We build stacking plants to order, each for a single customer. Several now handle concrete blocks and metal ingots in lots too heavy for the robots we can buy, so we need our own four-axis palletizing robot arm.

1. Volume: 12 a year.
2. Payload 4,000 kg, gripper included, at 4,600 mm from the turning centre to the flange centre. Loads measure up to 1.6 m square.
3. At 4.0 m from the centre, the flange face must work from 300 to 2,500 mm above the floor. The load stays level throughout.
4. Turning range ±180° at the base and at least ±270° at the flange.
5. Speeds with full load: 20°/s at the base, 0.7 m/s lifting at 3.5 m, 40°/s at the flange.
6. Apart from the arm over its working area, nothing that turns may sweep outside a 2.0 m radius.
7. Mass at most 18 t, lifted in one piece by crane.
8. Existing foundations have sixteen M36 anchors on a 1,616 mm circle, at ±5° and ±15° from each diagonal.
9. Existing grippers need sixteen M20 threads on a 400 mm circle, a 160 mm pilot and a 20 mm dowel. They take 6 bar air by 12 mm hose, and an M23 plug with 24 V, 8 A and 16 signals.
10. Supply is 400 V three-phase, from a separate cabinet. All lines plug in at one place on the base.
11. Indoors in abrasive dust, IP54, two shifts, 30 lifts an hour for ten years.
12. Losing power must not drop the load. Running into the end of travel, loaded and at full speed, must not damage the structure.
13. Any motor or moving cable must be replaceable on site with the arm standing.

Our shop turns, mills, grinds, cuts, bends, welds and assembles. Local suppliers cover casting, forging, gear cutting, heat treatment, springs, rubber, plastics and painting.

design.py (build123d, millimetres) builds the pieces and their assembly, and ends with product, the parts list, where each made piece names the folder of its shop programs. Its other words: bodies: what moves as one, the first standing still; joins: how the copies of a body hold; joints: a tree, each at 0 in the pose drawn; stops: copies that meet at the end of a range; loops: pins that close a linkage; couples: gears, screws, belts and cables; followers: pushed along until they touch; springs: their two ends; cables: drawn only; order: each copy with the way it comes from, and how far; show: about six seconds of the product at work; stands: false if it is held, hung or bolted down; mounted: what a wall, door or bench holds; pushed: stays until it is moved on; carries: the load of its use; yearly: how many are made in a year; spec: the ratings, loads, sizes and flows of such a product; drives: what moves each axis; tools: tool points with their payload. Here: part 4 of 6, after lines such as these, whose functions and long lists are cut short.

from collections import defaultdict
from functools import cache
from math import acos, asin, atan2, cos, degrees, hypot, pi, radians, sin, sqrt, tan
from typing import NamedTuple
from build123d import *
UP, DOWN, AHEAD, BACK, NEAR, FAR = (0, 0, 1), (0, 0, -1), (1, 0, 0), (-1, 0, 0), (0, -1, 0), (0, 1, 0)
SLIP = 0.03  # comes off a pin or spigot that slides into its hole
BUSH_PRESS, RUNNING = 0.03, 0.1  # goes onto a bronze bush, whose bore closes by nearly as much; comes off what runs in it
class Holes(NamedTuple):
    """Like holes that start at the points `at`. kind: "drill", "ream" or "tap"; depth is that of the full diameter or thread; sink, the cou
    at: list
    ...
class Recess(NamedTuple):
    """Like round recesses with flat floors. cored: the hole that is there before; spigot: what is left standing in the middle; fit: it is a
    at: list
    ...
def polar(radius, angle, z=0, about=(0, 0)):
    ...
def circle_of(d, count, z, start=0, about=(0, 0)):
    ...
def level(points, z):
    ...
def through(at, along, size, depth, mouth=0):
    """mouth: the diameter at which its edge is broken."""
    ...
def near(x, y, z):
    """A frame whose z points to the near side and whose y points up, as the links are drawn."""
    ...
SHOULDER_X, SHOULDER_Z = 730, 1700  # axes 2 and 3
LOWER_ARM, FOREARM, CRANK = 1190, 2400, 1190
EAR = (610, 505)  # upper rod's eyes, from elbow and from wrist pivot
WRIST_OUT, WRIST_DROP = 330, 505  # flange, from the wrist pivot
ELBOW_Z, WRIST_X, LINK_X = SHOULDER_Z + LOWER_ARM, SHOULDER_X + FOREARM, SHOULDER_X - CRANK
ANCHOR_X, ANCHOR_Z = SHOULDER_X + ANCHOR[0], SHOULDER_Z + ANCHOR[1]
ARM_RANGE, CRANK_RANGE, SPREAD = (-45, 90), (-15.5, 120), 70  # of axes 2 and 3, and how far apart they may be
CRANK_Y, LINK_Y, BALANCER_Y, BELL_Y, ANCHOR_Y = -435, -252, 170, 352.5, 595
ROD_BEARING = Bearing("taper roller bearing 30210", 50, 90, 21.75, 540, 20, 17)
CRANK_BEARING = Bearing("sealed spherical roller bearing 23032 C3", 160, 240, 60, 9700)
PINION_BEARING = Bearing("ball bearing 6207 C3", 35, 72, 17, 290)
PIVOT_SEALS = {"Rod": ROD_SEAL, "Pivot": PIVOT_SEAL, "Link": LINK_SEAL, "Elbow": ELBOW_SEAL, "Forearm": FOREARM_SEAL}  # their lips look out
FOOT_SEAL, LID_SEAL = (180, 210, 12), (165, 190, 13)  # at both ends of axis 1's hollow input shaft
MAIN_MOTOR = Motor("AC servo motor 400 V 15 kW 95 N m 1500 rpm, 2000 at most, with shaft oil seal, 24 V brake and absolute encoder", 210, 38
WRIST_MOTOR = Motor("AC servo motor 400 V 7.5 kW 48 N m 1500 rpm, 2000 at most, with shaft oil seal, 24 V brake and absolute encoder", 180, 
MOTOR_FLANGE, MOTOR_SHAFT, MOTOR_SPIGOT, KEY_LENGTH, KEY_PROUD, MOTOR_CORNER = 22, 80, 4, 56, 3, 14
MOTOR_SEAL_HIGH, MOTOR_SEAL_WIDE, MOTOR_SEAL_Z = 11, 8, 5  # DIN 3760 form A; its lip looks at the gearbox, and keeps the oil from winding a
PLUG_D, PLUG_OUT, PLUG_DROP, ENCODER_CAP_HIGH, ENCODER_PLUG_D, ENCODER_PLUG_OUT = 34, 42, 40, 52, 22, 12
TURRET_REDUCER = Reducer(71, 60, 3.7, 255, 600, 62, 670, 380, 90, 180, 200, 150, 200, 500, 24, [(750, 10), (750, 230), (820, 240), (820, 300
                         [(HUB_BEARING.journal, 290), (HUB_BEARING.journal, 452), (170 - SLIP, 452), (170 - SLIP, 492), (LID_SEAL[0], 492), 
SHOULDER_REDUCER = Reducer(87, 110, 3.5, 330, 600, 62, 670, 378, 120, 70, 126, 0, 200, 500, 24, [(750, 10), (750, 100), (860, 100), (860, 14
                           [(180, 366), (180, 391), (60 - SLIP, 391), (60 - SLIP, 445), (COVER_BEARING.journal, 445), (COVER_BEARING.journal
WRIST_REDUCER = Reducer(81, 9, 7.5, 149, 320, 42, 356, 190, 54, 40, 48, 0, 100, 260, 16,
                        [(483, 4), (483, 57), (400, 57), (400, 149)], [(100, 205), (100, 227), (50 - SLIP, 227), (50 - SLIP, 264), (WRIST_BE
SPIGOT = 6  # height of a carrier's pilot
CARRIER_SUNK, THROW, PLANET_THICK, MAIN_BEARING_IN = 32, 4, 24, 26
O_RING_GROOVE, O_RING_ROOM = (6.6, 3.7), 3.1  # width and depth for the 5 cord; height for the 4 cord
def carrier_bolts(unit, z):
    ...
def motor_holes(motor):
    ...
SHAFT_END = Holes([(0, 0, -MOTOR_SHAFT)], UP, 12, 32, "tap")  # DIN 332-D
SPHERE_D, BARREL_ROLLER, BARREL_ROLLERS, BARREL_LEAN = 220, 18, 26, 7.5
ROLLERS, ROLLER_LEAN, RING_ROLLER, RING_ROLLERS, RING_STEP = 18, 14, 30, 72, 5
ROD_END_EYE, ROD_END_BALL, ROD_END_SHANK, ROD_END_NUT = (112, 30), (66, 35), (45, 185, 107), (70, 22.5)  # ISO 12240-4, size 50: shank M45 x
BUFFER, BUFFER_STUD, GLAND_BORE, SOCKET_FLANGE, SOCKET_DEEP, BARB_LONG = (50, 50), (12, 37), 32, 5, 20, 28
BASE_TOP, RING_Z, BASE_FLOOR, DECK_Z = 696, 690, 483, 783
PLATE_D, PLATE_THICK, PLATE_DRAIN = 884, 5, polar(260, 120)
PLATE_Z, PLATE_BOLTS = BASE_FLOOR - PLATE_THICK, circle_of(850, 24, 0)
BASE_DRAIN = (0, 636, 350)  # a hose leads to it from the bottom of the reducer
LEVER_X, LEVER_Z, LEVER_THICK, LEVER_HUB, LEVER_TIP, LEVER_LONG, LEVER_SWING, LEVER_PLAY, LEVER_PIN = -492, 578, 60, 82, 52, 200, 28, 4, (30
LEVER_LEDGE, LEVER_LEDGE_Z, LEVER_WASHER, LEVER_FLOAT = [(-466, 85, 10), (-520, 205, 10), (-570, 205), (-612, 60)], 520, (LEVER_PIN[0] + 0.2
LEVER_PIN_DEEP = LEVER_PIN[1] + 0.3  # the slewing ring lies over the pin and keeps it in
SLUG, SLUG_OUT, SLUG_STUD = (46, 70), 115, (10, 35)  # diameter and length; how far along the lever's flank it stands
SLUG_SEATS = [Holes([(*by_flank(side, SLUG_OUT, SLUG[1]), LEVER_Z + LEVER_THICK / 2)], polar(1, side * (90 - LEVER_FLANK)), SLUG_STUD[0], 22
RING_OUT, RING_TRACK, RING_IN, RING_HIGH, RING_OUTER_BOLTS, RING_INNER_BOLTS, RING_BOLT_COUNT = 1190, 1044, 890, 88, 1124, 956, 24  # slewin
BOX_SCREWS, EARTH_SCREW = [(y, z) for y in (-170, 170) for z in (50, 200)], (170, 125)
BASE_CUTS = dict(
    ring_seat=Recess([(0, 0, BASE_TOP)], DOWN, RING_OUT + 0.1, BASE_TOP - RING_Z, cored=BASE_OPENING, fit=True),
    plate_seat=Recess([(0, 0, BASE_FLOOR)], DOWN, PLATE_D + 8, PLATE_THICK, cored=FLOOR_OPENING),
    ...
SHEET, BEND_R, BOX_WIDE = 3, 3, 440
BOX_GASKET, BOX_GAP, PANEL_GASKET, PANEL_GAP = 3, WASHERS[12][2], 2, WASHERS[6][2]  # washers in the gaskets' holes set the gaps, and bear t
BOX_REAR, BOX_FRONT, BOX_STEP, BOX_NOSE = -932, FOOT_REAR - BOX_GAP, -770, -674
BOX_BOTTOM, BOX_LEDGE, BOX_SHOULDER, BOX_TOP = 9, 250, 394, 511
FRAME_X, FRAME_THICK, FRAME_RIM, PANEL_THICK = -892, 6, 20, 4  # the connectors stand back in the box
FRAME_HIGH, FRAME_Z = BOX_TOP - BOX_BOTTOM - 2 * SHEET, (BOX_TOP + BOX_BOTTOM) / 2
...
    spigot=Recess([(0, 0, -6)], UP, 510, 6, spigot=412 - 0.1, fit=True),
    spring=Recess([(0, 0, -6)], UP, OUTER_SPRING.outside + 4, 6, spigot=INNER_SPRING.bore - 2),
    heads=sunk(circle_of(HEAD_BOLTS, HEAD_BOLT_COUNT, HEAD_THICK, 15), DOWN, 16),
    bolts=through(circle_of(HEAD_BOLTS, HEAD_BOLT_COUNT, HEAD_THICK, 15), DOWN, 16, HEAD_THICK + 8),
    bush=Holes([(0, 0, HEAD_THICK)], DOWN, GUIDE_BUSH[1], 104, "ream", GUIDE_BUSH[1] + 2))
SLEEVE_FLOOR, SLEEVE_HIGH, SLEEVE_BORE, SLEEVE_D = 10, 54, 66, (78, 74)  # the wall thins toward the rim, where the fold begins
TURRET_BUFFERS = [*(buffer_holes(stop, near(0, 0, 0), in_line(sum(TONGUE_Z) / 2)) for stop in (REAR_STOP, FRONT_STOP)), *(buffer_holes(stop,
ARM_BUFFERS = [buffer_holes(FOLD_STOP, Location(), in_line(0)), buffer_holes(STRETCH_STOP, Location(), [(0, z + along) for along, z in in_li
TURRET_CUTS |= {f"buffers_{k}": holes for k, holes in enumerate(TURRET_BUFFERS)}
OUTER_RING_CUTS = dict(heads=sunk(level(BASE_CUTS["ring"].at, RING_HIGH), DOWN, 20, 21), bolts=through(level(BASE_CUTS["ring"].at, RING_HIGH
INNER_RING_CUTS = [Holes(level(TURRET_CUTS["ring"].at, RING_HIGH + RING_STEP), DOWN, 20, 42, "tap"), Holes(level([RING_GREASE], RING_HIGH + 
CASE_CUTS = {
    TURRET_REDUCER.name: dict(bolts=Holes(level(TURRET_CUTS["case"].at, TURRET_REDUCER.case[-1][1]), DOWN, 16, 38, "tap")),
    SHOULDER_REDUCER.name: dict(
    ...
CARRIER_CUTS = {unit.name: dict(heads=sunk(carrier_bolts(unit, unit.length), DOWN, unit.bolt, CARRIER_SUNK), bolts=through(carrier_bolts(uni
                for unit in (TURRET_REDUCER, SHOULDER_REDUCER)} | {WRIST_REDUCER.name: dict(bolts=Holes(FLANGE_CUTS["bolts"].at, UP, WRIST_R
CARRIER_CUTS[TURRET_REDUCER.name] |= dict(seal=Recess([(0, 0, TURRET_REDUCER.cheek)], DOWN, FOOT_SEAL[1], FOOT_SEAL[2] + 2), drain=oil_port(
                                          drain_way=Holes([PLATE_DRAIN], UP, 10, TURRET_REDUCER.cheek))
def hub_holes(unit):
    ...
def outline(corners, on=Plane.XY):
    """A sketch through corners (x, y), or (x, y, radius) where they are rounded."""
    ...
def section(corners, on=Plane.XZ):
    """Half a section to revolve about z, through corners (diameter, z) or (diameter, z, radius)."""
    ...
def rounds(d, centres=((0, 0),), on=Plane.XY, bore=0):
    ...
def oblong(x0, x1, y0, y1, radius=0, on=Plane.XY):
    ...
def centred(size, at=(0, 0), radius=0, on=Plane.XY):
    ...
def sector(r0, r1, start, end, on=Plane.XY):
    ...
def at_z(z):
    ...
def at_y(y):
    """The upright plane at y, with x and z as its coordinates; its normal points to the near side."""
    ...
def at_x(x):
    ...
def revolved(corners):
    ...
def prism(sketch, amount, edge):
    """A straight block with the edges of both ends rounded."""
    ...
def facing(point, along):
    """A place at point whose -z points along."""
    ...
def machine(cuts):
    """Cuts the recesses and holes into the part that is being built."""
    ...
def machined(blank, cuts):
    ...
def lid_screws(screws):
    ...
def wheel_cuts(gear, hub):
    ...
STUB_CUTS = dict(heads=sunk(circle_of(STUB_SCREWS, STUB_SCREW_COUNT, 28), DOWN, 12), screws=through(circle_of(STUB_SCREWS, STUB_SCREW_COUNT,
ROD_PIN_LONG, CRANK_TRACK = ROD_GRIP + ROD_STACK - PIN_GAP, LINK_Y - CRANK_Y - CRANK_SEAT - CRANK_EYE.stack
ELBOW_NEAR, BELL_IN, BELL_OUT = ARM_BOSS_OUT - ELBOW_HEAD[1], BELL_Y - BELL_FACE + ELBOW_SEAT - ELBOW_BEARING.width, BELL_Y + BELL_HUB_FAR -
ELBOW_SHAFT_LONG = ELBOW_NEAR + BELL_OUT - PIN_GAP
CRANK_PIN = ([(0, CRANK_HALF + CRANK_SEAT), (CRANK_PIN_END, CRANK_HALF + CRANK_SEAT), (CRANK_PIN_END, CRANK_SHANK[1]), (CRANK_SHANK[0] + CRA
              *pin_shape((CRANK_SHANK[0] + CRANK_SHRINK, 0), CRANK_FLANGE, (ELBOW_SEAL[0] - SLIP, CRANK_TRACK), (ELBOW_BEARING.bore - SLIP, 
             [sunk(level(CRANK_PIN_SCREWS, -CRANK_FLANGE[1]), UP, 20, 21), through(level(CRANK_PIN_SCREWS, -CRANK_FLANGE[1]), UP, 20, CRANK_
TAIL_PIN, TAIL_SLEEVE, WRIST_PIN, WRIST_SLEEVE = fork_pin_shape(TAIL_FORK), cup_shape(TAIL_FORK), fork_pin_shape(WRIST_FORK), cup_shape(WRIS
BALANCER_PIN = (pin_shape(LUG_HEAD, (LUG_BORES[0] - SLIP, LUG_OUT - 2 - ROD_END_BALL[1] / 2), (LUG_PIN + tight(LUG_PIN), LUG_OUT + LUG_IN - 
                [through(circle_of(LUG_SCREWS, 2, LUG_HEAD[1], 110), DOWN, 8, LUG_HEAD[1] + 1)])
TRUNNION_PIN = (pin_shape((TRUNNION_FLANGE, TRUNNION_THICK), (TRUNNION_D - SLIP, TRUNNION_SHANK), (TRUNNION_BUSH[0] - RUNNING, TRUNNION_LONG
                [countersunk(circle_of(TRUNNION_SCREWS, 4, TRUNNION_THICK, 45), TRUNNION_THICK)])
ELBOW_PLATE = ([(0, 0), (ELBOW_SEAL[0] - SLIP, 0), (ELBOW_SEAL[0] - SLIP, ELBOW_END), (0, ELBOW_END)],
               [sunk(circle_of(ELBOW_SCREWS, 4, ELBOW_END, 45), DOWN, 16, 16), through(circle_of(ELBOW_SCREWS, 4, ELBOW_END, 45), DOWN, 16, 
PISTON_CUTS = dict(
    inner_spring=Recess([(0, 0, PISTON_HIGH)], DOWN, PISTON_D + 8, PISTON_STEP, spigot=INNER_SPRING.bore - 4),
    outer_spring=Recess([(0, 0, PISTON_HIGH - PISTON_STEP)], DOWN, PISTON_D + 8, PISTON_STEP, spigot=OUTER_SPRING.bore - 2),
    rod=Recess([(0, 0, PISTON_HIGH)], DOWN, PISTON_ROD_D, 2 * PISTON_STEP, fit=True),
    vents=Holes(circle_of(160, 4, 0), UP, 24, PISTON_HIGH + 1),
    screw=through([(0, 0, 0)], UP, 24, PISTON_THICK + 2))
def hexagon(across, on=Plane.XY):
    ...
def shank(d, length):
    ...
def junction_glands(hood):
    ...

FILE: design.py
def make_turret_socket():
    """A surface housing of size 48B, with its keyed inserts and its locking lever."""
    long, wide, high = JUNCTION_BODY
    with BuildPart() as housing:
        extrude(centred(JUNCTION_FOOT[:2], radius=6), JUNCTION_FOOT[2])
        extrude(centred((long, wide), radius=6), high)
        extrude(centred((long - 24, wide - 16), radius=4, on=at_z(high)), -18, mode=Mode.SUBTRACT)
        extrude(centred((6, 12), (long / 2 - 14, 20), on=at_z(high - 18)), 16)
        for side in (-1, 1):
            extrude(outline([(-8, high - 24), (8, high - 24), (8, high + 16), (-40, high + 16), (-40, high + 4), (-8, high + 4)], at_y(side * wide / 2)), 4, dir=(0, side, 0))
        add(junction_glands(False))
        machine([JUNCTION_HOLES])
    return housing.part


def make_turret_plug():
    long, wide, high = JUNCTION_HOOD
    with BuildPart() as hood:
        extrude(centred((long, wide), radius=6, on=at_z(JUNCTION_BODY[2])), high)
        fillet(hood.faces().sort_by(Axis.Z)[-1].edges(), 5)
        extrude(centred((long - 30, wide - 16), radius=4, on=at_z(JUNCTION_BODY[2])), -16)
        add(junction_glands(True))
    return hood.part


def make_bulkhead(bore):
    with BuildPart() as fitting:
        revolve(section([(0, 4), (bore, 4), (bore, 22), (21, 22), (23, 20), (23, 0), (20, 0), *shank(20, SOCKET_DEEP)]), Axis.Z)
        extrude(hexagon(27), 4)
    return fitting.part


def make_bush(bore, outside, long, flange=0):
    collar = [(outside + 20, 0), (outside + 20, flange), (bore, flange)] if flange else [(bore, 0)]
    return revolved([(bore, -long), (outside + BUSH_PRESS, -long), (outside + BUSH_PRESS, 0), *collar])


def make_rod_end():
    """z = 0 is the middle of its eye, whose axis is x."""
    (d, long, threaded), (eye, wide) = ROD_END_SHANK, ROD_END_EYE
    with BuildPart() as end:
        extrude(rounds(eye, on=Plane.YZ), wide / 2, both=True)
        revolve(section([(0, -45), (wide, -45), (d, threaded + 10 - long), *shank(d, long)]), Axis.Z)
        Sphere(ROD_END_BALL[0] / 2 + 0.05, mode=Mode.SUBTRACT)
    return end.part


def make_rod_end_ball():
    d, wide = ROD_END_BALL
    with BuildPart() as ball:
        Sphere(d / 2)
        extrude(rounds(d + 2, bore=LUG_PIN), wide / 2, both=True, mode=Mode.INTERSECT)
    return ball.part


# ================================================================ bought: bearings and seals
def make_o_ring(bore, cord):
    with BuildPart() as ring:
        Torus((bore + cord) / 2, cord / 2)
    return ring.part


def make_shaft_seal(shaft, bore, wide):
    """z = 0 is its air side, and the lip lies toward -z."""
    return revolved([(bore, 0), (bore, -wide), (bore - 5, -wide), (bore - 5, -2.8), (shaft + 8, -2.8), (shaft + 6, 0.5 - wide), (shaft, -0.72 * wide), (shaft + 4, -2.8), (shaft + 4, 0)])


def raceway(bearing, side, z):
    """Diameter of a taper bearing's outer (side 1) or inner (-1) raceway at z."""
    roller = 0.235 * (bearing.outside - bearing.bore)
    return (bearing.bore + bearing.outside) / 2 + (side * roller + 0.1) / cos(radians(ROLLER_LEAN)) + 2 * (z - bearing.width / 2) * tan(radians(ROLLER_LEAN))


def make_taper_outer_ring(bearing):
    """Its back lies on z = 0."""
    wide = bearing.cup
    return revolved([(raceway(bearing, 1, 0), 0), (bearing.outside, 0, 1.5), (bearing.outside, wide), (raceway(bearing, 1, wide), wide)])


def make_taper_inner_ring(bearing):
    """With its rollers; its back lies at the bearing's width."""
    wide, mean, roller = bearing.width, (bearing.bore + bearing.outside) / 2, 0.235 * (bearing.outside - bearing.bore)
    low, lip, rib = bearing.recess, 0.16 * wide, 0.84 * wide
    small = mean - 1.1 * roller
    with BuildPart() as ring:
        revolve(section([(bearing.bore, low), (small, low), (small, lip), (raceway(bearing, -1, lip) + 0.3, lip), (raceway(bearing, -1, rib) + 0.3, rib), (mean - roller / 4, rib),
                         (mean - roller / 4, wide), (bearing.bore, wide, 1.5)]), Axis.Z)
        with Locations(*[Rot(0, 0, 360 * k / ROLLERS) * Pos(mean / 2, 0, wide / 2) * Rot(0, ROLLER_LEAN, 0) for k in range(ROLLERS)]):
            Cylinder(roller / 2, 0.52 * wide)
    return ring.part


def make_spherical_outer_ring(bearing):
    with BuildPart() as ring:
        revolve(section([(bearing.bore, 0), (bearing.outside, 0, 2), (bearing.outside, bearing.width, 2), (bearing.bore, bearing.width)]), Axis.Z)
        with Locations((0, 0, bearing.width / 2)):
            Sphere(SPHERE_D / 2, mode=Mode.SUBTRACT)
    return ring.part


def make_spherical_inner_ring(bearing):
    """With its two rows of rollers."""
    reach = sqrt((SPHERE_D / 2 - 0.05) ** 2 - (BARREL_ROLLER / 2) ** 2) - BARREL_ROLLER / 2
    track = SPHERE_D - 2 * BARREL_ROLLER
    with BuildPart() as ring:
        revolve(section([(bearing.bore, 0, 2), (track - 6, 0), (track + 2, bearing.width / 2), (track - 6, bearing.width), (bearing.bore, bearing.width, 2)]), Axis.Z)
        with Locations(*[Pos(0, 0, bearing.width / 2) * Rot(0, 0, 360 * k / BARREL_ROLLERS) * Rot(0, lean, 0) * Pos(reach, 0) for k in range(BARREL_ROLLERS) for lean in (-BARREL_LEAN, BARREL_LEAN)]):
            Cylinder(BARREL_ROLLER / 2, BARREL_ROLLER)
    return ring.part


def ball_rows(bearing):
    """Pitch diameter, ball diameter and the height of each row."""
    rows = (0.28, 0.72) if "double" in bearing.name else (0.5,)
    return (bearing.bore + bearing.outside) / 2, 0.28 * (bearing.outside - bearing.bore), [share * bearing.width for share in rows]


def make_ball_outer_ring(bearing):
    mean, ball, rows = ball_rows(bearing)
    with BuildPart() as ring:
        revolve(section([(mean + 0.65 * ball, 0), (bearing.outside, 0, 1), (bearing.outside, bearing.width, 1), (mean + 0.65 * ball, bearing.width)]), Axis.Z)
        with Locations(*[(0, 0, z) for z in rows]):
            Torus(mean / 2, ball / 2 + 0.05, mode=Mode.SUBTRACT)
    return ring.part


def make_ball_inner_ring(bearing):
    mean, ball, rows = ball_rows(bearing)
    with BuildPart() as ring:
        revolve(section([(bearing.bore, 0, 1), (mean - 0.65 * ball, 0), (mean - 0.65 * ball, bearing.width), (bearing.bore, bearing.width, 1)]), Axis.Z)
        with Locations(*[point for z in rows for point in circle_of(mean, min(int(2 * mean / ball), 18), z, 10)]):
            Sphere(ball / 2)
    return ring.part

def vee(side, gap):
    """One raceway of the slewing ring, as corners of a section."""
    reach, middle = RING_ROLLER / sqrt(2) + gap, (RING_HIGH + RING_STEP) / 2
    return [(RING_TRACK + 2 * side, middle - reach + 1), (RING_TRACK + 2 * side * reach, middle), (RING_TRACK + 2 * side, middle + reach - 1)]


def make_slewing_outer_ring():
    return machined(revolved([(RING_OUT, RING_HIGH), (RING_OUT, 0), (RING_TRACK + 2, 0), *vee(1, 0.1), (RING_TRACK + 2, RING_HIGH)]), OUTER_RING_CUTS)


def make_slewing_inner_ring():
    """With its crossed rollers."""
    top = RING_HIGH + RING_STEP
    with BuildPart() as ring:
        revolve(section([(RING_IN, top), (RING_IN, RING_STEP), (RING_TRACK - 2, RING_STEP), *vee(-1, -0.3), (RING_TRACK - 2, top)]), Axis.Z)
        with Locations(*[Rot(0, 0, 360 * k / RING_ROLLERS) * Pos(RING_TRACK / 2, 0, top / 2) * Rot(0, 45 + 90 * k, 0) for k in range(RING_ROLLERS)]):
            Cylinder(RING_ROLLER / 2, RING_ROLLER - 3)
        machine(INNER_RING_CUTS)
    return ring.part


# ================================================================ bought: motors, with their inside
def motor_inside(motor):
    """Journal diameter, and the heights of the front bearing, the stator's ends, the rear bearing and the brake."""
    return motor.shaft + 8, 6, 50, motor.length - 130, motor.length - 105, motor.length - 75


def motor_seal(motor):
    """Shaft, bore and width of the seal ahead of the front bearing."""
    journal = motor_inside(motor)[0]
    return journal, journal + 2 * MOTOR_SEAL_HIGH, MOTOR_SEAL_WIDE


def make_motor_frame(motor):
    journal, front, stator_from, stator_to, rear, brake = motor_inside(motor)
    half, seat, mouth, cap_top = motor.side / 2, journal + 40, motor_seal(motor)[1], motor.length + ENCODER_CAP_HIGH
    notch = motor.screw_circle / sqrt(8) - 15
    with BuildPart() as frame:
        extrude(centred((motor.side, motor.side), radius=MOTOR_CORNER), motor.length)
        with PolarLocations(0, 4):
            add(extrude(oblong(notch, half + 20, notch, half + 20, 15, at_z(MOTOR_FLANGE)), motor.length, mode=Mode.PRIVATE), mode=Mode.SUBTRACT)
        extrude(rounds(motor.pilot - SLIP, bore=mouth), -MOTOR_SPIGOT)
        # encoder cap and both plugs
        add(prism(rounds(motor.cap, on=at_z(motor.length - 5)), ENCODER_CAP_HIGH + 5, 4))
        extrude(oblong(0, motor.cap / 2 + 12, -0.32 * motor.cap, 0.32 * motor.cap, 5, at_z(motor.length)), ENCODER_CAP_HIGH - 6)
        extrude(rounds(ENCODER_PLUG_D, [(0, motor.length + ENCODER_CAP_HIGH / 2)], at_x(motor.cap / 2)), half + ENCODER_PLUG_OUT - motor.cap / 2)
        extrude(centred((40, 40), (0, motor.plug_z), 4, at_x(half)), 6)
        extrude(rounds(PLUG_D - 8, [(0, motor.plug_z)], at_x(half)), PLUG_OUT)
        add(prism(rounds(PLUG_D, [(half + PLUG_OUT, 0)], at_z(motor.plug_z - PLUG_DROP)), PLUG_DROP + PLUG_D / 2, 5))
        room = [(0, 0), (mouth, 0), (mouth, front), (seat, front), (seat, front + 20), (motor.stator, front + 20), (motor.stator, rear), (seat, rear), (seat, rear + 20), (journal + 4, rear + 20),
                (journal + 4, brake), (motor.stator - 20, brake), (motor.stator - 20, motor.length - 10), (24, motor.length - 10), (24, motor.length + 4), (motor.cap - 8, motor.length + 4), (motor.cap - 8, cap_top - 5), (0, cap_top - 5)]
        revolve(section(room), Axis.Z, mode=Mode.SUBTRACT)
        machine([motor_holes(motor)])
    return frame.part


def make_motor_stator(motor):
    """The lamination stack and its end windings."""
    _, _, z0, z1, *_ = motor_inside(motor)
    bore = motor.stator_bore
    return revolved([(bore, z0), (bore + 10, z0), (bore + 10, z0 - 20, 6), (motor.stator - 14, z0 - 20, 6), (motor.stator - 14, z0), (motor.stator, z0),
                     (motor.stator, z1), (motor.stator - 14, z1), (motor.stator - 14, z1 + 20, 6), (bore + 10, z1 + 20, 6), (bore + 10, z1), (bore, z1)])


def make_motor_rotor(motor):
    """The shaft with its magnets, and its key on +x."""
    journal, _, z0, z1, *_ = motor_inside(motor)
    magnets, end = motor.stator_bore - 1.6, motor.length - 14
    with BuildPart() as rotor:
        revolve(section([(0, -MOTOR_SHAFT), (motor.shaft - 2, -MOTOR_SHAFT), (motor.shaft - SLIP, 1 - MOTOR_SHAFT), (motor.shaft - SLIP, -MOTOR_SPIGOT), (journal, -MOTOR_SPIGOT), (journal, z0), (magnets, z0),
                         (magnets, z1), (journal, z1), (journal, end), (12, end), (12, motor.length + 30), (0, motor.length + 30)]), Axis.Z)
        extrude(centred((motor.key - SLIP, KEY_LENGTH), (0, -MOTOR_SHAFT / 2 - 2), motor.key / 2 - 0.1, at_x(motor.shaft / 2 + KEY_PROUD)), -8)
        machine([SHAFT_END])
    return rotor.part


def make_motor_bearing(motor):
    bore = motor_inside(motor)[0] + 0.06
    return revolved([(bore, 0), (bore + 12, 0), (bore + 12, 1), (bore + 28, 1), (bore + 28, 0), (motor.shaft + 48, 0), (motor.shaft + 48, 20), (bore + 28, 20), (bore + 28, 19), (bore + 12, 19), (bore + 12, 20), (bore, 20)])


def make_motor_brake(motor):
    """Magnet body, friction disc and pressure plate."""
    bore, d = motor_inside(motor)[0] + 1, motor.stator - 20
    return revolved([(bore, 0), (d, 0), (d, 40), (d - 24, 40), (d - 24, 50), (d, 50), (d, 58), (bore, 58)])


def make_motor_encoder(motor):
    return revolved([(12.2, 0), (motor.cap - 20, 0), (motor.cap - 20, 6), (58, 6), (58, 36), (0, 36), (0, 28), (12.2, 28)])


# ================================================================ bought: reducers; the teeth of their first stage are left off
def ring_pins(unit):
    """Their number and their diameter."""
    count = round((unit.ratio - 1) * unit.sun / (unit.crank_circle - unit.sun))
    return count, min(round(1.4 * unit.pins / count), unit.pins // 28)


def posts(unit, gap=0):
    inner = 0.43 * unit.bolt_circle - gap
    with BuildSketch() as sketch:
        for angle in (60, 180, 300):
            add(sector(inner, 0.57 * unit.bolt_circle + gap, angle - 27 - degrees(gap / inner), angle + 27 + degrees(gap / inner)))
    return sketch.sketch


def disc_thick(unit):
    return (unit.length - 2 * unit.cheek - 6) / 2


def make_reducer_case(unit):
    """With its ring pins."""
    (count, pin), seat, low, high = ring_pins(unit), unit.pins + 10, unit.cheek, unit.length - unit.cheek
    lip, top = unit.length - MAIN_BEARING_IN, unit.case[-1][1]
    mouth = [(seat, top), (seat, unit.length)] if top > unit.length else []
    with BuildPart() as case:
        revolve(section([*unit.case, *mouth, (unit.carrier + 4, unit.length), (unit.carrier + 4, lip), (seat, lip), (seat, high), (unit.pins, high), (unit.pins, low), (seat, low), (seat, unit.case[0][1])]), Axis.Z)
        extrude(rounds(pin, circle_of(unit.pins, count, 0), at_z(low + 1)), high - low - 2)
        machine(CASE_CUTS[unit.name])
    return case.part


def make_reducer_carrier(unit):
    with BuildPart() as carrier:
        for z in (0, unit.length - unit.cheek):
            extrude(rounds(unit.carrier, on=at_z(z)), unit.cheek)
        extrude(posts(unit), unit.length)
        extrude(rounds(unit.pilot - SLIP), -SPIGOT)
        extrude(rounds(unit.shaft + 0.2, on=at_z(20)), unit.length, mode=Mode.SUBTRACT)
        extrude(rounds(0.6 * unit.eccentric + 0.1, circle_of(unit.crank_circle, 3, 0), at_z(15)), unit.length, mode=Mode.SUBTRACT)
        if unit.hollow:
            extrude(rounds(unit.hollow), 20, both=True, mode=Mode.SUBTRACT)
        machine(CARRIER_CUTS[unit.name])
    return carrier.part


def make_reducer_disc(unit):
    """A cycloid disc, drawn with its lobes clear of the pins."""
    count, pin = ring_pins(unit)
    crest = (unit.pins - pin) / 2 - THROW - 0.3
    with BuildPart() as disc:
        with BuildSketch():
            with BuildLine():
                Spline(*[polar(crest - THROW * (1 - cos(pi * k / 2)), 90 * k / (count - 1))[:2] for k in range(4 * (count - 1))], periodic=True)
            make_face()
            add(posts(unit, THROW + 2), mode=Mode.SUBTRACT)
            add(rounds(unit.eccentric + 0.1, circle_of(unit.crank_circle, 3, 0)), mode=Mode.SUBTRACT)
            Circle(unit.shaft / 2 + THROW + 2, mode=Mode.SUBTRACT)
        extrude(amount=disc_thick(unit))
    return disc.part


def make_reducer_crankshaft(unit):
    """Two opposed eccentrics under a planet gear."""
    with BuildPart() as shaft:
        extrude(rounds(0.6 * unit.eccentric, on=at_z(15)), unit.length - 5)
        for k, throw in enumerate((THROW, -THROW)):
            extrude(rounds(unit.eccentric, [(throw, 0)], at_z(unit.cheek + 2 + k * (disc_thick(unit) + 2))), disc_thick(unit))
        extrude(rounds(unit.crank_circle - unit.sun - 0.5, on=at_z(unit.length + 8)), PLANET_THICK)
    return shaft.part


def make_reducer_input(unit):
    """The sun gear's shaft, with the hub that takes the wheel."""
    sun = unit.length + 8
    corners = [(unit.hollow, 21), (unit.shaft, 21), (unit.shaft, sun), (unit.sun - 0.5, sun), (unit.sun - 0.5, sun + PLANET_THICK), (unit.shaft, sun + PLANET_THICK), (unit.shaft, unit.hub[0][1]), *unit.hub, (unit.hollow, unit.hub[-1][1])]
    return machined(revolved(corners), [hub_holes(unit)])


def make_reducer_bearing(unit):
    """An angular contact main bearing."""
    bore, outside, wide = unit.carrier + 0.1, unit.pins + 10, unit.cheek - MAIN_BEARING_IN
    ring = (outside - bore) / 4
    with BuildPart() as bearing:
        with BuildSketch(Plane.XZ):
            add(outline([(d / 2, z) for d, z in ((bore, 0), (bore + ring, 0), (bore + 1.5 * ring, wide), (bore, wide))]))
            add(outline([(d / 2, z) for d, z in ((outside, 0), (outside - 1.5 * ring, 0), (outside - ring, wide), (outside, wide))]))
            add(rounds(min(1.55 * ring, wide - 0.5), [((bore + outside) / 4, wide / 2)]))
        revolve(axis=Axis.Z)
    return bearing.part


def make_reducer_seal(unit):
    return make_shaft_seal(unit.carrier, unit.pins + 10, 14)


# ================================================================ fitting: where each copy lies, what carries it, and in which order it goes in
PLACES, BODIES, JOINS, JOINTS, COUPLES, MOTORS = defaultdict(list), defaultdict(list), [], [], [], defaultdict(list)
HERE, FLIP = Location(), Rot(180, 0, 0)
REDUCER_PARTS = ("case", "bearing", "seal", "carrier", "disc", "crankshaft", "input")


def fit(name, body, *places):
    """Places copies of a piece on a body, and gives their names."""
    names = [f"{name}-{len(PLACES[name]) + k + 1}" for k in range(len(places))]
    PLACES[name] += places
    BODIES[body] += names
    return names


def copies(name, piece):
    return [place * piece for place in PLACES[name]]


def lifted(frame, z):
    return frame * Pos(0, 0, z)


def spot(frame, point=(0, 0, 0)):
    return [round(v, 3) for v in Plane(frame).from_local_coords(point)]


def way(frame, direction=UP):
    return [round(v, 6) + 0 for v in Plane(frame).from_local_coords(direction) - frame.position]


def put(names, direction, travel):
    return {"put": list(names), "from": list(direction), "travel": travel}


def group(name, steps, direction, travel):
    return [{"group": name, "steps": steps}, put([f"@{name}"], direction, travel)]


def joined(names, other, how="press"):
    JOINS.extend([name, other, how] for name in names)
    return names


def screws(body, frame, cut, size, length, kind="Screw"):
    """A screw in each of the holes or counterbores."""
    deep = cut.depth if isinstance(cut, Recess) else 0
    names = fit(f"{kind} M{size}x{length}", body, *[lifted(frame * facing(point, cut.along), -deep) for point in cut.at])
    return put(names, way(frame, -Vector(cut.along)), length + deep + 10)


def dowels(body, frame, cut, length, piece, kind="Dowel"):
    # Dowels are m6, driven into H7 holes, and work in shear only; the soft ones are drawn at their nominal size
    names = fit(f"{kind} {cut.d}x{length}", body, *[lifted(frame * facing(point, cut.along), -length / 2) for point in cut.at])
    return put(joined(names, piece), way(frame, -Vector(cut.along)), length)


def dowel_and_diamond(body, frame, cut, length, piece):
    """For two blind holes that are reamed apart from their mates. The diamond pin's lands lie across the line between them, so their distance may stray."""
    first, second = map(Vector, cut.at)
    place = frame * Location(Plane(second, x_dir=second - first, z_dir=-Vector(cut.along)))
    pin = fit(f"Diamond pin {cut.d}x{length}", body, lifted(place, -length / 2))
    return [dowels(body, frame, cut._replace(at=cut.at[:1]), length, piece), put(joined(pin, piece), way(place), length)]


def nipples(body, frame, cuts):
    places = [frame * facing(cut.at[0], cut.along) for cut in cuts if isinstance(cut, Holes) and cut.pitch == 1]
    return [put(fit("Grease nipple", body, place), way(place), 20) for place in places]


def bulkheads(body, places, thick):
    """The air union and the tool's socket, each through a sheet and with its nut."""
    steps = [put(fit(name, body, place), way(place), 40) for name, place in zip(("Air union", "Tool socket"), places)]
    return [*steps, put(fit("Bulkhead nut", body, *[lifted(place, -thick) * FLIP for place in places]), way(places[0], DOWN), 30)]


def at_mouths(name, body, frame, cut, travel=30):
    """A plug, gland or buffer in each of the holes."""
    return put(fit(name, body, *[frame * facing(point, cut.along) for point in cut.at]), way(frame, -Vector(cut.along)), travel)


def o_ring(name, body, face, room=O_RING_ROOM):
    """Squeezed in the room under a face."""
    return put(fit(f"{name} O-ring", body, lifted(face, -room / 2)), way(face), 160)


def pressed(name, body, place, piece, travel=40):
    return put(joined(fit(name, body, place), piece), way(place), travel)


def hinge(name, on, moves, frame, axis=None, **more):
    JOINTS.append({"name": name, "type": "hinge", "on": on, "moves": moves, "at": spot(frame), "axis": list(axis or way(frame)), **more})


def bearing(name, frame, housing, outer_body, inner_body):
    """Both rings; the outer one is pressed into its housing."""
    return joined(fit(f"{name} outer ring", outer_body, frame), housing) + fit(f"{name} inner ring", inner_body, frame)


def seat(name, face, depth, housing, eye_body, pin_body, sealed=True):
    """A taper bearing, and the seal over it with its lip outward, in a seat whose mouth is `face`."""
    steps = [put(bearing(f"{name} bearing", lifted(face, -depth), housing, eye_body, pin_body), way(face), depth + 20)]
    return steps + ([put(joined(fit(f"{name} seal", eye_body, lifted(face, -PIVOT_SEALS[name][2]) * FLIP), housing), way(face), 30)] if sealed else [])


def pair(name, spacer, eye, frame, housing, eye_body, pin_body):
    """Two taper bearings back to back, with the spacer between their inner rings."""
    first, second = [seat(name, lifted(side, eye.half), eye.seat, housing, eye_body, pin_body) for side in (frame * FLIP, frame)]
    return [*first, put(fit(f"{spacer} spacer", pin_body, lifted(frame, -eye.between / 2 - eye.bearing.recess)), way(frame), 2 * eye.half), *second]


def mesh(wheel, pinion, bearing_angle, wheel_turn=0):
    """The turn of a pinion that stands at bearing_angle from its wheel, at which their teeth mesh."""
    return bearing_angle + 180 + 180 / pinion.teeth + (bearing_angle - wheel_turn) * wheel.teeth / pinion.teeth


def fit_motor(axis, name, motor, body, frame, plug_turn, pinion_name, pinion, pinion_turn, screw_z, screw_length, drives, foot=()):
    """A motor with its pinion; drives is the joint, the copy and the gear that the pinion meshes with; foot, a bearing that is pressed onto the pinion first."""
    rotor_body = f"axis {axis} rotor {len(MOTORS[axis]) + 1}"
    case, shaft = frame * Rot(0, 0, plug_turn), frame * Rot(0, 0, pinion_turn)
    _, front, _, _, rear, brake = motor_inside(motor)
    heights = dict(frame=[0], stator=[0], bearing=[front, rear], seal=[MOTOR_SEAL_Z], brake=[brake], encoder=[motor.length + 4])
    parts = {part: fit(f"{name} {part}", body, *[lifted(case, z) for z in at]) for part, at in heights.items()} | {"rotor": fit(f"{name} rotor", rotor_body, shaft)}
    gear = fit(pinion_name, rotor_body, shaft)
    onto_shaft = way(frame, DOWN), MOTOR_SHAFT + 10
    steps = [{"put": sum(parts.values(), [])}]
    steps += group(f"axis {axis} pinion", [{"put": gear}, put(foot, way(frame, DOWN), 30)], *onto_shaft) if foot else [put(gear, *onto_shaft)]
    if pinion is SHOULDER_PINION:
        steps.append(put(fit("Pinion washer", rotor_body, lifted(shaft, pinion.z0) * FLIP), way(frame, DOWN), 20))
    steps.append(screws(rotor_body, shaft, through([(0, 0, screw_z)], UP, 12, 0), 12, screw_length))
    hinge(rotor_body, body, rotor_body, frame)
    COUPLES.append({"follows": rotor_body, "drive": drives[0], "ratio": -drives[2].teeth / pinion.teeth, "between": [gear[0], drives[1]]})
    MOTORS[axis].append((case, parts))
    return [o_ring("Cover" if motor is MAIN_MOTOR else "Neck", body, lifted(frame, -MOTOR_SPIGOT)),
            *group(f"{rotor_body} with its motor", steps, way(frame), 220), screws(body, case, motor_holes(motor), 12, 40)]


def fit_reducer(axis, name, unit, frame, case_body, carrier_body, sense, input_turn=0, carrier_turn=0):
    """All parts of one reducer; sense is 1 if its carrier turns about +z as the axis moves forward."""
    input_body, carrier = f"axis {axis} input", frame * Rot(0, 0, carrier_turn)
    lower, upper = unit.cheek + 2, unit.length / 2 + 1
    parts = dict(
        case=fit(f"{name} case", case_body, frame),
        bearing=fit(f"{name} bearing", case_body, lifted(frame, MAIN_BEARING_IN), lifted(frame, unit.length - MAIN_BEARING_IN) * FLIP),
        seal=fit(f"{name} seal", case_body, lifted(frame, unit.case[0][1]) * FLIP),
        carrier=fit(f"{name} carrier", carrier_body, carrier),
        disc=fit(f"{name} disc", carrier_body, carrier * Pos(THROW, 0, lower), carrier * Pos(-THROW, 0, upper)),
        crankshaft=fit(f"{name} crankshaft", carrier_body, *[carrier * Pos(point) for point in circle_of(unit.crank_circle, 3, 0)]),
        input=fit(f"{name} input", input_body, frame * Rot(0, 0, input_turn)))
    if unit.hollow:
        parts["inner seal"] = fit(f"{name} inner seal", carrier_body, lifted(frame, unit.cheek - FOOT_SEAL[2] - 2) * FLIP)
    hinge(input_body, case_body, input_body, frame)
    COUPLES.append({"follows": input_body, "drive": f"axis {axis}", "ratio": sense * unit.ratio, "between": [parts["input"][0], parts["carrier"][0]], "unit": True})
    return sum(parts.values(), [])


def carrier_screws(unit, frame, body, carrier, length):
    """The screws through a carrier, and the cap over each."""
    heads = CARRIER_CUTS[unit.name]["heads"]
    bolts, caps = screws(body, frame, heads, unit.bolt, length), at_mouths("Carrier cap", body, frame, heads, 15)
    joined(caps["put"], carrier)
    return bolts, caps


def fit_wheel(axis, name, gear, hub, unit, frame, length):
    place = lifted(frame, unit.hub[1][1])
    names = fit(name, f"axis {axis} input", place)
    return names[0], [put(names, way(frame), 120), screws(f"axis {axis} input", place, wheel_cuts(gear, hub)["heads"], hub[3], length)]


# ---------------------------------------------------------------- base, turret and axis 1
TURRET_DRIVE, RING, GEAR_CASE = Pos(0, 0, BASE_FLOOR), Pos(0, 0, RING_Z), Pos(0, 0, CASE_Z) * Rot(0, 0, MOTOR_AZIMUTH)
DRAIN_ENDS = [TURRET_DRIVE * facing(PLATE_DRAIN, UP), facing((0, 590, BASE_DRAIN[2]), FAR)]


def fit_turret():
    steps, lever = [{"put": fit("Base", "base", HERE)}], Pos(LEVER_X, 0, LEVER_Z) * Rot(0, 0, 180 - LEVER_SWING)
    hinge("axis 1", "base", "turret", HERE, range=[-180, 180])
    hinge("stop lever", "base", "stop lever", lever, range=[0, 2 * LEVER_SWING])
    for cut in SLUG_SEATS:
        place = facing(cut.at[0], cut.along)
        slug = [{"put": fit("Crush slug", "base", place)}, put(fit("Set screw M{}x{}".format(*SLUG_STUD), "base", lifted(place, -SLUG_STUD[1] / 2) * FLIP), way(place, DOWN), 30)]
        steps += group(f"crush slug {len(PLACES['Crush slug'])}", slug, way(place), 280)
    bolts, caps = carrier_screws(TURRET_REDUCER, TURRET_DRIVE, "base", "Turret reducer carrier-1", 260)
    reducer = [{"put": fit_reducer(1, "Turret reducer", TURRET_REDUCER, TURRET_DRIVE, "turret", "base", -1, MOTOR_AZIMUTH)}, put(fit("Torque plate", "base", Pos(0, 0, PLATE_Z)), DOWN, 20),
               bolts, put(fit("Carrier nut", "base", *[Pos(point) * FLIP for point in carrier_bolts(TURRET_REDUCER, PLATE_Z)]), DOWN, 40), caps, put(fit("Hose barb", "base", DRAIN_ENDS[0]), DOWN, 20)]
    steps += [put(fit("Lever washer", "base", lifted(lever, -LEVER_WASHER[2])), BACK, 160), put(fit("Stop lever", "stop lever", lever), BACK, 220),
              put(fit("Lever washer", "base", lifted(lever, LEVER_THICK)), BACK, 160), put(joined(fit("Lever pin", "base", Pos(LEVER_X, 0, RING_Z - LEVER_PIN_DEEP)), "Base-1"), UP, 180),
              put(fit("Hose barb", "base", DRAIN_ENDS[1]), NEAR, 20), at_mouths("Oil plug", "base", HERE, BASE_CUTS["drain"]),
              put(fit("Slewing outer ring", "base", RING) + fit("Slewing inner ring", "turret", RING), UP, 300), screws("base", RING, OUTER_RING_CUTS["heads"], 20, 100),
              *group("turret reducer", reducer, UP, 360), screws("base", HERE, through(level(PLATE_BOLTS, BASE_FLOOR), DOWN, 16, 0), 16, 40),
              put(fit("Turret", "turret", HERE), UP, 400),
              screws("turret", HERE, TURRET_CUTS["case_heads"], 16, 110), screws("turret", HERE, TURRET_CUTS["ring_heads"], 20, 110), *nipples("turret", HERE, [TURRET_CUTS["nipple"]])]
    idler_at, motor_at, tube = GEAR_CASE * Pos(IDLER_R, 0), GEAR_CASE * Pos(MOTOR_R, 0), lifted(GEAR_CASE, TUBE_FROM - CASE_Z)
    pan = fit("Gear pan", "turret", GEAR_CASE)
    hub = bearing("Hub bearing", lifted(GEAR_CASE, -PAN_DEEP - PAN_CUTS["hub_bearing"].depth), pan[0], "turret", "axis 1 input")
    foot_at = lifted(motor_at, -PAN_DEEP - PINION_BEARING.width)
    foot = fit("Pinion bearing outer ring", "turret", foot_at) + fit("Pinion bearing inner ring", "axis 1 rotor 1", foot_at)
    pin = joined(fit("Idler pin", "turret", lifted(idler_at, -PAN_DEEP)), pan[0])
    steps += group("gear pan", [{"put": pan}, put(hub, UP, 100), put(pin, UP, 60), put(joined(fit("Pinion cap", "turret", lifted(motor_at, COLUMN_BOTTOM)), pan[0]), DOWN, 30),
                                dowels("turret", GEAR_CASE, PAN_CUTS["dowel"], 24, pan[0]), at_mouths("Oil plug", "turret", GEAR_CASE, PAN_CUTS["oil"])], UP, 200)
    steps.append(screws("turret", GEAR_CASE, PAN_CUTS["heads"], 16, 55))
    wheel_copy, wheel_steps = fit_wheel(1, "Turret wheel", TURRET_WHEEL, TURRET_HUB, TURRET_REDUCER, TURRET_DRIVE * Rot(0, 0, MOTOR_AZIMUTH), 45)
    idler_turn, teeth_z = mesh(TURRET_WHEEL, IDLER, 0), BASE_FLOOR + TURRET_REDUCER.hub[1][1] - CASE_Z
    idler = fit("Idler", "idler", lifted(idler_at, teeth_z) * Rot(0, 0, idler_turn))
    rings = bearing("Idler bearing", lifted(idler_at, teeth_z + 3), idler[0], "idler", "turret")
    joined(hub[1:], "Turret reducer input-1"), joined(foot[1:], "Turret pinion-1"), joined(rings[1:], pin[0])
    hinge("idler", "turret", "idler", idler_at)
    COUPLES.append({"follows": "idler", "drive": "axis 1 input", "ratio": -TURRET_WHEEL.teeth / IDLER.teeth, "between": [idler[0], wheel_copy]})
    steps += [*wheel_steps, *group("idler", [{"put": idler}, put(rings, DOWN, 50)], UP, 100),
              *group("motor pedestal", [{"put": fit("Motor pedestal", "turret", GEAR_CASE)}, put(joined(fit("Lid seal", "turret", lifted(GEAR_CASE, LID_SEAL[2])), "Motor pedestal-1"), DOWN, 30)], UP, 100),
              screws("turret", GEAR_CASE, PEDESTAL_CUTS["faces"], 8, 25), at_mouths("Oil plug", "turret", GEAR_CASE, PEDESTAL_CUTS["oil"]),
              *group("cable tube", [{"put": fit("Cable tube", "turret", tube)}, put(joined(fit("Tube guard", "turret", tube), "Cable tube-1", "glue"), DOWN, 40)], UP, 640),
              screws("turret", tube, TUBE_HOLES, 8, 25),
              *[pressed("Tube plug", "turret", Pos(0, 0, TUBE_TO - k * TUBE_PLUG), "Cable tube-1") for k in range(PLUG_LAYERS, 0, -1)]]
    return steps + fit_motor(1, "Main motor", MAIN_MOTOR, "turret", lifted(motor_at, PEDESTAL_Z), 0, "Turret pinion", TURRET_PINION, mesh(IDLER, TURRET_PINION, 0, idler_turn), -173, 120, ("idler", idler[0], IDLER), foot)


# ---------------------------------------------------------------- lower arm, crank and axes 2 and 3
ARM, CRANK_AT = near(SHOULDER_X, 0, SHOULDER_Z), near(SHOULDER_X, CRANK_Y, SHOULDER_Z)
LINK, TAIL_EYE = near(LINK_X, LINK_Y, SHOULDER_Z), near(LINK_X, LINK_Y, ELBOW_Z)


def fit_shoulder_reducer(axis, frame, link, sense):
    return [put(fit_reducer(axis, "Shoulder reducer", SHOULDER_REDUCER, frame, "turret", link, sense), way(frame), 250), screws("turret", frame, CASE_CUTS[SHOULDER_REDUCER.name]["heads"], 20, 55),
            dowels("turret", frame, CHEEK_CUTS["dowels"], CASE_DOWEL[1], "Turret-1", "Pull dowel") | {"travel": 100}]


def fit_shoulder_drive(axis, frame, link):
    outward = way(frame)
    steps = [*carrier_screws(SHOULDER_REDUCER, frame, link, f"Shoulder reducer carrier-{axis - 1}", 340),
             o_ring("Reducer", "turret", lifted(frame, OIL_WALL_Z), OIL_WALL_Z - SHOULDER_REDUCER.length + O_RING_GROOVE[1])]
    wheel_copy, wheel_steps = fit_wheel(axis, "Shoulder wheel", SHOULDER_WHEEL, SHOULDER_HUB, SHOULDER_REDUCER, frame, 55)
    cover = fit("Shoulder cover", "turret", frame)
    rings = bearing("Cover bearing", lifted(frame, SHOULDER_REDUCER.hub[-2][1]), cover[0], "turret", f"axis {axis} input")
    joined(rings[1:], BODIES[f"axis {axis} input"][0])
    lid_at = lifted(frame, COVER_PAD_Z)
    steps += [*wheel_steps, put(cover, outward, 400), screws("turret", frame, COVER_CUTS["heads"], 16, 45), put(rings, outward, 50), o_ring("Cover", "turret", lid_at),
              put(fit("Cover lid", "turret", lid_at), outward, 20), screws("turret", lid_at, lid_screws(COVER_LID_SCREWS), 6, 16, "Countersunk screw"),
              at_mouths("Cable gland", "turret", frame, COVER_CUTS["glands"], 50), *[at_mouths("Oil plug", "turret", frame, COVER_CUTS[name]) for name in ("oil", "drain")]]
    for point, angle, plug in zip(MOTOR_SEATS, MOTOR_ANGLES, PLUG_ANGLES):
        steps += fit_motor(axis, "Main motor", MAIN_MOTOR, "turret", frame * Pos(point), plug, "Shoulder pinion", SHOULDER_PINION, mesh(SHOULDER_WHEEL, SHOULDER_PINION, angle), SHOULDER_PINION.z0 - 6, 35,
                           (f"axis {axis} input", wheel_copy, SHOULDER_WHEEL))
    return steps


def fit_junction(frame):
    return [put(fit("Turret socket", "turret", frame) + fit("Turret plug", "turret", frame), way(frame), 300), screws("turret", frame, JUNCTION_HOLES, 6, 20) | {"travel": 230}]

def elbow_plate(body, face):
    return [put(fit("Elbow plate", body, face), way(face), 40), screws(body, face, ELBOW_PLATE[1][0], 16, 45)]


def fit_drive_link():
    hinge("crank pin", "crank", "drive link", LINK, FAR)
    link = fit("Drive link", "drive link", LINK)
    steps = [{"put": link}, *pair("Elbow", "Crank", CRANK_EYE, LINK, link[0], "drive link", "crank"), *pair("Link", "Link", LINK_EYE, TAIL_EYE, link[0], "drive link", "forearm"), *nipples("drive link", LINK, LINK_CUTS)]
    pin_at = CRANK_AT * Pos(-CRANK, 0, -CRANK_SEAT)
    return [put(joined(fit("Crank pin", "crank", pin_at), "Crank-1"), FAR, 160), screws("crank", pin_at, CRANK_PIN[1][0], 20, 55), *group("drive link", steps, FAR, 140),
            *elbow_plate("crank", lifted(LINK * FLIP, CRANK_EYE.stack))]


def fit_buffers(body, frame, holes):
    """Each buffer's stud screws its sleeve down."""
    steps = []
    for point in holes.at:
        seat = frame * facing(point, holes.along)
        stop = [{"put": fit("Crush sleeve", body, seat)}, put(fit("Buffer", body, lifted(seat, SLEEVE_FLOOR)), way(seat), 85)]
        steps += group(f"stop {len(PLACES['Buffer'])}", stop, way(seat), 45)
    return steps


def fit_shoulder():
    hinge("axis 2", "turret", "lower arm", ARM, FAR, range=list(ARM_RANGE), after={"axis 3": 25})
    hinge("axis 3", "turret", "crank", ARM, FAR, range=list(CRANK_RANGE), after={"axis 2": 50})
    stub, crank = lifted(ARM, ARM_BOSS_OUT), fit("Crank", "crank", CRANK_AT)
    # The bearing is pressed into the crank on the bench. A sleeve through the crank's bore then pushes its inner ring onto the shaft, so no force goes through the rollers.
    rings = bearing("Crank bearing", lifted(CRANK_AT, CRANK_CUTS["bearing"].depth - CRANK_HALF - CRANK_BEARING.width), crank[0], "crank", "lower arm")
    joined(rings[1:], "Crank shaft-1")
    *rest, upright = TURRET_BUFFERS  # the crank's front stops go in from above, the lower one first
    stops = [step for holes in (*rest, upright._replace(at=upright.at[::-1])) for step in fit_buffers("turret", HERE, holes)]
    links = [{"put": fit("Lower arm", "lower arm", ARM)}, *[step for holes in ARM_BUFFERS for step in fit_buffers("lower arm", ARM, holes)], put(fit("Crank shaft", "lower arm", stub), NEAR, 30), screws("lower arm", stub, STUB_CUTS["heads"], 12, 35),
             *group("crank", [{"put": crank}, put(rings, FAR, 80)], NEAR, 100), *fit_drive_link()]
    return [*fit_junction(JUNCTIONS[2]), *fit_junction(JUNCTIONS[3]), *fit_shoulder_reducer(2, FAR_DRIVE, "lower arm", 1), put(fit("Friction shim", "lower arm", FAR_DRIVE), NEAR, 20),
            {"group": "lower arm and crank", "steps": links}, {"put": ["@lower arm and crank"], "path": [[0, -SPIGOT - 2, 0], [0, 0, 1100]]}, put(fit("Friction shim", "crank", NEAR_DRIVE), NEAR, 200),
            *fit_shoulder_reducer(3, NEAR_DRIVE, "crank", -1), *fit_shoulder_drive(2, FAR_DRIVE, "lower arm"), *fit_shoulder_drive(3, NEAR_DRIVE, "crank"), *stops]


# ---------------------------------------------------------------- balancer
BALANCER = Location(Plane((TRUNNION[0], BALANCER_Y, TRUNNION[1]), x_dir=FAR, z_dir=(cos(radians(BALANCER_TILT)), 0, -sin(radians(BALANCER_TILT)))))


def fit_balancer():
    hinge("trunnion", "turret", "barrel", BALANCER, FAR)
    JOINTS.append({"name": "balancer stroke", "type": "slide", "on": "barrel", "moves": "piston", "at": spot(BALANCER), "axis": way(BALANCER), "range": [-40, 232]})
    ahead, back = way(BALANCER), way(BALANCER, DOWN)
    head_at, piston_at, eye_at = lifted(BALANCER, BARREL_FRONT), lifted(BALANCER, PISTON_Z - PISTON_THICK), lifted(BALANCER, LUG_REACH)
    barrel, head = fit("Balancer barrel", "barrel", BALANCER), fit("Balancer head", "barrel", head_at)
    *bushes, port = [BALANCER * facing(BARREL_CUTS[name].at[0], BARREL_CUTS[name].along) for name in ("near_bush", "far_bush", "port")]
    piston = [{"put": fit("Balancer rod", "piston", lifted(BALANCER, PISTON_Z))}, put(fit("Balancer piston", "piston", piston_at), back, 40), screws("piston", piston_at, PISTON_CUTS["screw"], 24, 80)]
    rod_end = [{"put": fit("Rod end", "piston", eye_at) + fit("Rod end ball", "lower arm", eye_at * Rot(0, 90, 0))}, put(fit("Rod end nut", "piston", lifted(eye_at, -ROD_END_LONG)), back, 100)]
    steps = [{"put": barrel}, *[pressed("Trunnion bush", "barrel", place, barrel[0], 50) for place in bushes], pressed("Port plug", "barrel", lifted(port, -5), barrel[0]), *group("piston", piston, ahead, 900),
             *[put(fit(name, "barrel", lifted(BALANCER, size.seat)), ahead, 1100) for name, size in SPRINGS.items()],
             *group("balancer head", [{"put": head}, pressed("Guide bush", "barrel", lifted(head_at, HEAD_THICK), head[0], 110)], ahead, 320), screws("barrel", head_at, HEAD_CUTS["heads"], 16, 70),
             *group("rod end", rod_end, ahead, 80)]
    steps = group("balancer", steps, (-0.4, 0, 1), 800)
    for frame in (NEAR_TRUNNION, FAR_TRUNNION):
        place = lifted(frame, -TRUNNION_SUNK)
        steps += [put(fit("Trunnion", "turret", place), way(place), TRUNNION_LONG + 10), screws("turret", place, TRUNNION_PIN[1][0], 12, 35, "Countersunk screw")]
    pin_at = ARM * Pos(*LUG, LUG_FACE)
    joined(["Rod end ball-1"], "Balancer pin-1")
    return [*steps, put(fit("Balancer pin", "lower arm", pin_at), NEAR, 2 * LUG_OUT + 10), screws("lower arm", pin_at, BALANCER_PIN[1][0], 8, 25)]


# ---------------------------------------------------------------- forearm, wrist and the rods that keep it level
ELBOW, BELL, WRIST_EYE, WRIST = near(SHOULDER_X, 0, ELBOW_Z), near(SHOULDER_X, BELL_Y, ELBOW_Z), near(WRIST_X, 0, ELBOW_Z), Pos(WRIST_X, 0, ELBOW_Z)
ANCHOR_AT = near(ANCHOR_X, ANCHOR_Y, ANCHOR_Z)
OUTLET_PLATE = WRIST * Pos(*OUTLET_AT, WRIST_PLATE[3])
OUTLETS = [OUTLET_PLATE * Pos(*hole) * FLIP for hole in OUTLET_HOLES]
ROD_OFF = ROD_GAP + ROD_EYE_WIDE / 2
REAR_ROD, UPPER_ROD = near(ANCHOR_X, BELL_Y + BELL_FACE + ROD_OFF, ANCHOR_Z), near(SHOULDER_X + EAR[0], BELL_Y - BELL_FACE - ROD_OFF, ELBOW_Z + EAR[1])


def fork_pin(name, fork, cup, body, frame):
    floor, (into_pin, into_fork, _) = lifted(frame * FLIP, fork.half - fork.sunk), cup[1]
    return [put(fit(f"{name} pin", body, lifted(frame, fork.eye.stack)), NEAR, 2 * fork.half),
            put(fit(f"{name} sleeve", body, floor), FAR, fork.half - fork.eye.stack + 10), *[screws(body, floor, holes, 12, 35, "Countersunk screw") for holes in (into_pin, into_fork)]]


def fit_forearm():
    hinge("elbow", "lower arm", "forearm", ELBOW, FAR)
    hinge("bell crank", "lower arm", "bell crank", ELBOW, FAR)
    tail, beam, lid_at = fit("Forearm tail", "forearm", ELBOW), fit("Forearm beam", "forearm", ELBOW), ELBOW * Pos(*FOREARM_LID_AT, JOINT_HALF)
    forearm = [{"put": tail}, *pair("Forearm", "Elbow", ELBOW_EYE, ELBOW, tail[0], "forearm", "lower arm"),
               *[put(fit("Seal ring", "lower arm", side), way(side), 40) for side in (ELBOW, ELBOW * FLIP)], *dowel_and_diamond("forearm", ELBOW, TAIL_DOWELS, 40, tail[0]),
               put(beam, AHEAD, 60), screws("forearm", ELBOW, BEAM_HEADS, 24, 70), *pair("Pivot", "Pivot", BEAM_EYE, WRIST_EYE, beam[0], "forearm", "wrist"),
               pressed("Port plug", "forearm", ELBOW * facing(TAIL_PORT.at[0], UP), tail[0]),
               *nipples("forearm", ELBOW, TAIL_CUTS + BEAM_CUTS), put(fit("Forearm lid", "forearm", lid_at), NEAR, 20), screws("forearm", lid_at, lid_screws(FOREARM_LID_SCREWS), 6, 16, "Countersunk screw")]
    bell, lock = fit("Bell crank", "bell crank", BELL), ARM * facing(ELBOW_LOCK, NEAR)
    bell_crank = [{"put": bell}, *pair("Elbow", "Crank", BELL_EYE, lifted(BELL, BELL_FACE - BELL_EYE.half), bell[0], "bell crank", "lower arm"), *nipples("bell crank", BELL, BELL_CUTS)]
    shaft = fit("Elbow shaft", "lower arm", lifted(ELBOW, ELBOW_NEAR))
    return [*group("forearm", forearm, UP, 500),
            put(fit("Elbow sleeve", "lower arm", lifted(ELBOW, ELBOW_STACK)), NEAR, 160), put(fit("Bell sleeve", "lower arm", ELBOW * FLIP), FAR, 120),
            put(shaft, NEAR, ELBOW_SHAFT_LONG + 20), *group("bell crank", bell_crank, FAR, 150),
            *elbow_plate("lower arm", lifted(ELBOW * FLIP, BELL_OUT)), put(fit("Set screw M16x30", "lower arm", lifted(lock, 30 - (ARM_BOSS_D - ELBOW_HEAD[0]) / 2)), UP, 160),
            pressed("Elbow plug", "lower arm", lock, "Lower arm-1"), *fork_pin("Tail", TAIL_FORK, TAIL_SLEEVE, "forearm", TAIL_EYE)]


def fit_wrist():
    drive, motor_at = WRIST * Pos(WRIST_OUT, 0, OUTPUT_Z), WRIST * Pos(*WRIST_MOTOR_AT, WRIST_MOTOR_Z)
    hinge("wrist pivot", "forearm", "wrist", WRIST_EYE, FAR)
    hinge("axis 4", "wrist", "flange", drive, range=[-360, 360])
    wrist, flange_at = fit("Wrist", "wrist", WRIST), lifted(drive, -FLANGE_THICK)
    # The bearing is pressed onto the input shaft on the bench, with a forked anvil under the wheel, and its outer ring floats in the wrist.
    # The reducer is ordered with a locating bearing on that shaft, which is left off like those of its crankshafts
    rings_at = lifted(drive, WRIST_REDUCER.hub[-2][1])
    rings = fit("Wrist bearing outer ring", "wrist", rings_at) + fit("Wrist bearing inner ring", "axis 4 input", rings_at)
    joined(rings[1:], "Wrist reducer input-1")
    reducer = fit_reducer(4, "Wrist reducer", WRIST_REDUCER, drive, "wrist", "flange", 1)
    wheel_copy, wheel_steps = fit_wheel(4, "Wrist wheel", WRIST_WHEEL, WRIST_HUB, WRIST_REDUCER, drive, 35)
    turn = mesh(WRIST_WHEEL, WRIST_PINION, degrees(atan2(WRIST_MOTOR_AT[1], WRIST_MOTOR_AT[0] - WRIST_OUT)))
    steps = [{"put": wrist}, o_ring("Wrist", "wrist", WRIST * Pos(WRIST_OUT, 0, HOUSING_BOTTOM) * FLIP),
             *group("wrist reducer", [{"put": reducer}, *wheel_steps, put(rings, UP, 30)], DOWN, 260), screws("wrist", drive, CASE_CUTS[WRIST_REDUCER.name]["heads"], 16, 60),
             put(fit("Tool flange", "flange", flange_at), DOWN, 30), screws("flange", flange_at, FLANGE_CUTS["heads"], 16, 70),
             *[at_mouths("Oil plug", "wrist", WRIST, WRIST_CUTS[name]) for name in ("oil", "drain")], at_mouths("Oil plug", "wrist", drive, CASE_CUTS[WRIST_REDUCER.name]["drain"]),
             pressed("Cable bush", "wrist", WRIST * Location(Plane(WRIST_CUTS["cables"].at[0], x_dir=UP, z_dir=FAR)), wrist[0]),
             *group("outlet", [{"put": fit("Outlet plate", "wrist", OUTLET_PLATE)}, *bulkheads("wrist", OUTLETS, OUTLET_THICK)], UP, 60),
             screws("wrist", OUTLET_PLATE, through(level(OUTLET_SCREWS, OUTLET_THICK), DOWN, 6, 0), 6, 12),
             *fit_motor(4, "Wrist motor", WRIST_MOTOR, "wrist", motor_at, 270, "Wrist pinion", WRIST_PINION, turn, -110, 55, ("axis 4 input", wheel_copy, WRIST_WHEEL))]
    return [*group("wrist", steps, AHEAD, 300), *fork_pin("Wrist", WRIST_FORK, WRIST_SLEEVE, "wrist", WRIST_EYE)]


def fit_rod_cap(body, frame, x, y, side, angle):
    """The cap of a rod's eye, with its O-ring and its set screw, which ends flush with the rim."""
    face, lock = lifted(frame * Pos(x, y) * (FLIP if side > 0 else HERE), ROD_EYE_WIDE / 2), rod_cap_lock(x, y, side, angle)
    screw_at = lifted(frame * facing(lock.at[0], lock.along), ROD_CAP_SCREW[1] - lock.depth)
    cap = [{"put": fit("Rod cap", body, face)}, put(fit("Rod cap O-ring", body, lifted(face, ROD_CAP_RING_Z)), way(face, DOWN), 30)]
    return [*group(f"rod cap {len(PLACES['Rod cap'])}", cap, way(face), 30), put(fit("Set screw M{}x{}".format(*ROD_CAP_SCREW), body, screw_at), way(screw_at), 35)]


def fit_rod(name, body, frame, cuts, eyes, direction):
    """eyes: each eye's frame, with z toward the link that carries its pin, and that link's body and piece. The pin is pressed in, so it stands while its screw is tightened."""
    rod, half = fit(name, body, frame), ROD_EYE_WIDE / 2
    aside, after = [{"put": rod}, *nipples(body, frame, cuts)], []
    for at, carrier, piece in eyes:
        outer = lifted(at * FLIP, half)
        washer = lifted(outer, ROD_BEARING.width - ROD_SEATS[1])
        aside += [*seat("Rod", lifted(at, half), ROD_SEATS[0], rod[0], body, carrier), put(fit("Rod spacer", carrier, lifted(outer, ROD_SEATS[0] - ROD_EYE_WIDE - ROD_BEARING.recess)), way(outer), ROD_EYE_WIDE),
                  *seat("Rod", outer, ROD_SEATS[1], rod[0], body, carrier, sealed=False)]
        after += [pressed("Rod pin", carrier, lifted(at, ROD_OFF + ROD_GRIP), piece, ROD_PIN_LONG + 60), put(fit("Rod washer", carrier, washer), way(outer), 40),
                  screws(carrier, washer, through([(0, 0, ROD_WASHER[-1][1])], DOWN, 16, 0), 16, 40)]
    return [*group(body, aside, direction, 300), *after]


def fit_levelling_rods():
    hinge("anchor pin", "turret", "rear rod", REAR_ROD, FAR)
    hinge("bell crank pin", "bell crank", "upper rod", UPPER_ROD, FAR)
    return [dowels("turret", HERE, TURRET_CUTS["dowels"], 60, "Turret-1", "Hardened dowel"), put(fit("Rod anchor", "turret", ANCHOR_AT), FAR, 100), screws("turret", ANCHOR_AT, ANCHOR_CUTS["heads"], 20, 90),
            *fit_rod("Rear rod", "rear rod", REAR_ROD, REAR_ROD_CUTS, [(REAR_ROD * FLIP, "turret", "Rod anchor-1"), (REAR_ROD * Pos(0, LOWER_ARM), "bell crank", "Bell crank-1")], BACK),
            *fit_rod("Upper rod", "upper rod", UPPER_ROD, UPPER_ROD_CUTS, [(UPPER_ROD * FLIP, "bell crank", "Bell crank-1"), (UPPER_ROD * Pos(FOREARM, 0), "wrist", "Wrist-1")], UP),
            *[step for eye in REAR_ROD_EYES for step in fit_rod_cap("rear rod", REAR_ROD, *eye)],
            *[step for eye in UPPER_ROD_EYES for step in fit_rod_cap("upper rod", UPPER_ROD, *eye)]]


def fit_counterweight():
    return [*dowel_and_diamond("crank", CRANK_AT, CRANK_CUTS["dowels"], 50, "Crank-1"), put(fit("Counterweight", "crank", lifted(CRANK_AT, WEIGHT_SEAT)), NEAR, 100), screws("crank", CRANK_AT, CRANK_CUTS["weight_heads"], 24, 130)]


# ---------------------------------------------------------------- connector box
BOX_FRAME, BOARD_AT, HOOD_AT = Location(Plane((FRAME_X, 0, FRAME_Z), x_dir=NEAR, z_dir=BACK)), Pos(HOOD_X, BOARD_Y, BOX_TOP + STANDOFF), Pos(HOOD_X, 0, BOX_TOP)
PANEL = lifted(BOX_FRAME, PANEL_GAP)
BASE_EARTH, PANEL_LUG = Location(Plane((BOX_FRONT - SHEET, *EARTH_SCREW), x_dir=UP, z_dir=BACK)), PANEL * Location(Plane((*PANEL_EARTH, 0), x_dir=NEAR, z_dir=DOWN))


def gasket(name, face, thick, gap, washer, holes):
    """A flat gasket on a face, with a washer in each screw's hole."""
    return [put(fit(name, "base", lifted(face, (gap - thick) / 2)), BACK, 20), put(fit(f"Washer M{washer}", "base", *[face * Pos(*hole) for hole in holes]), BACK, 20)]
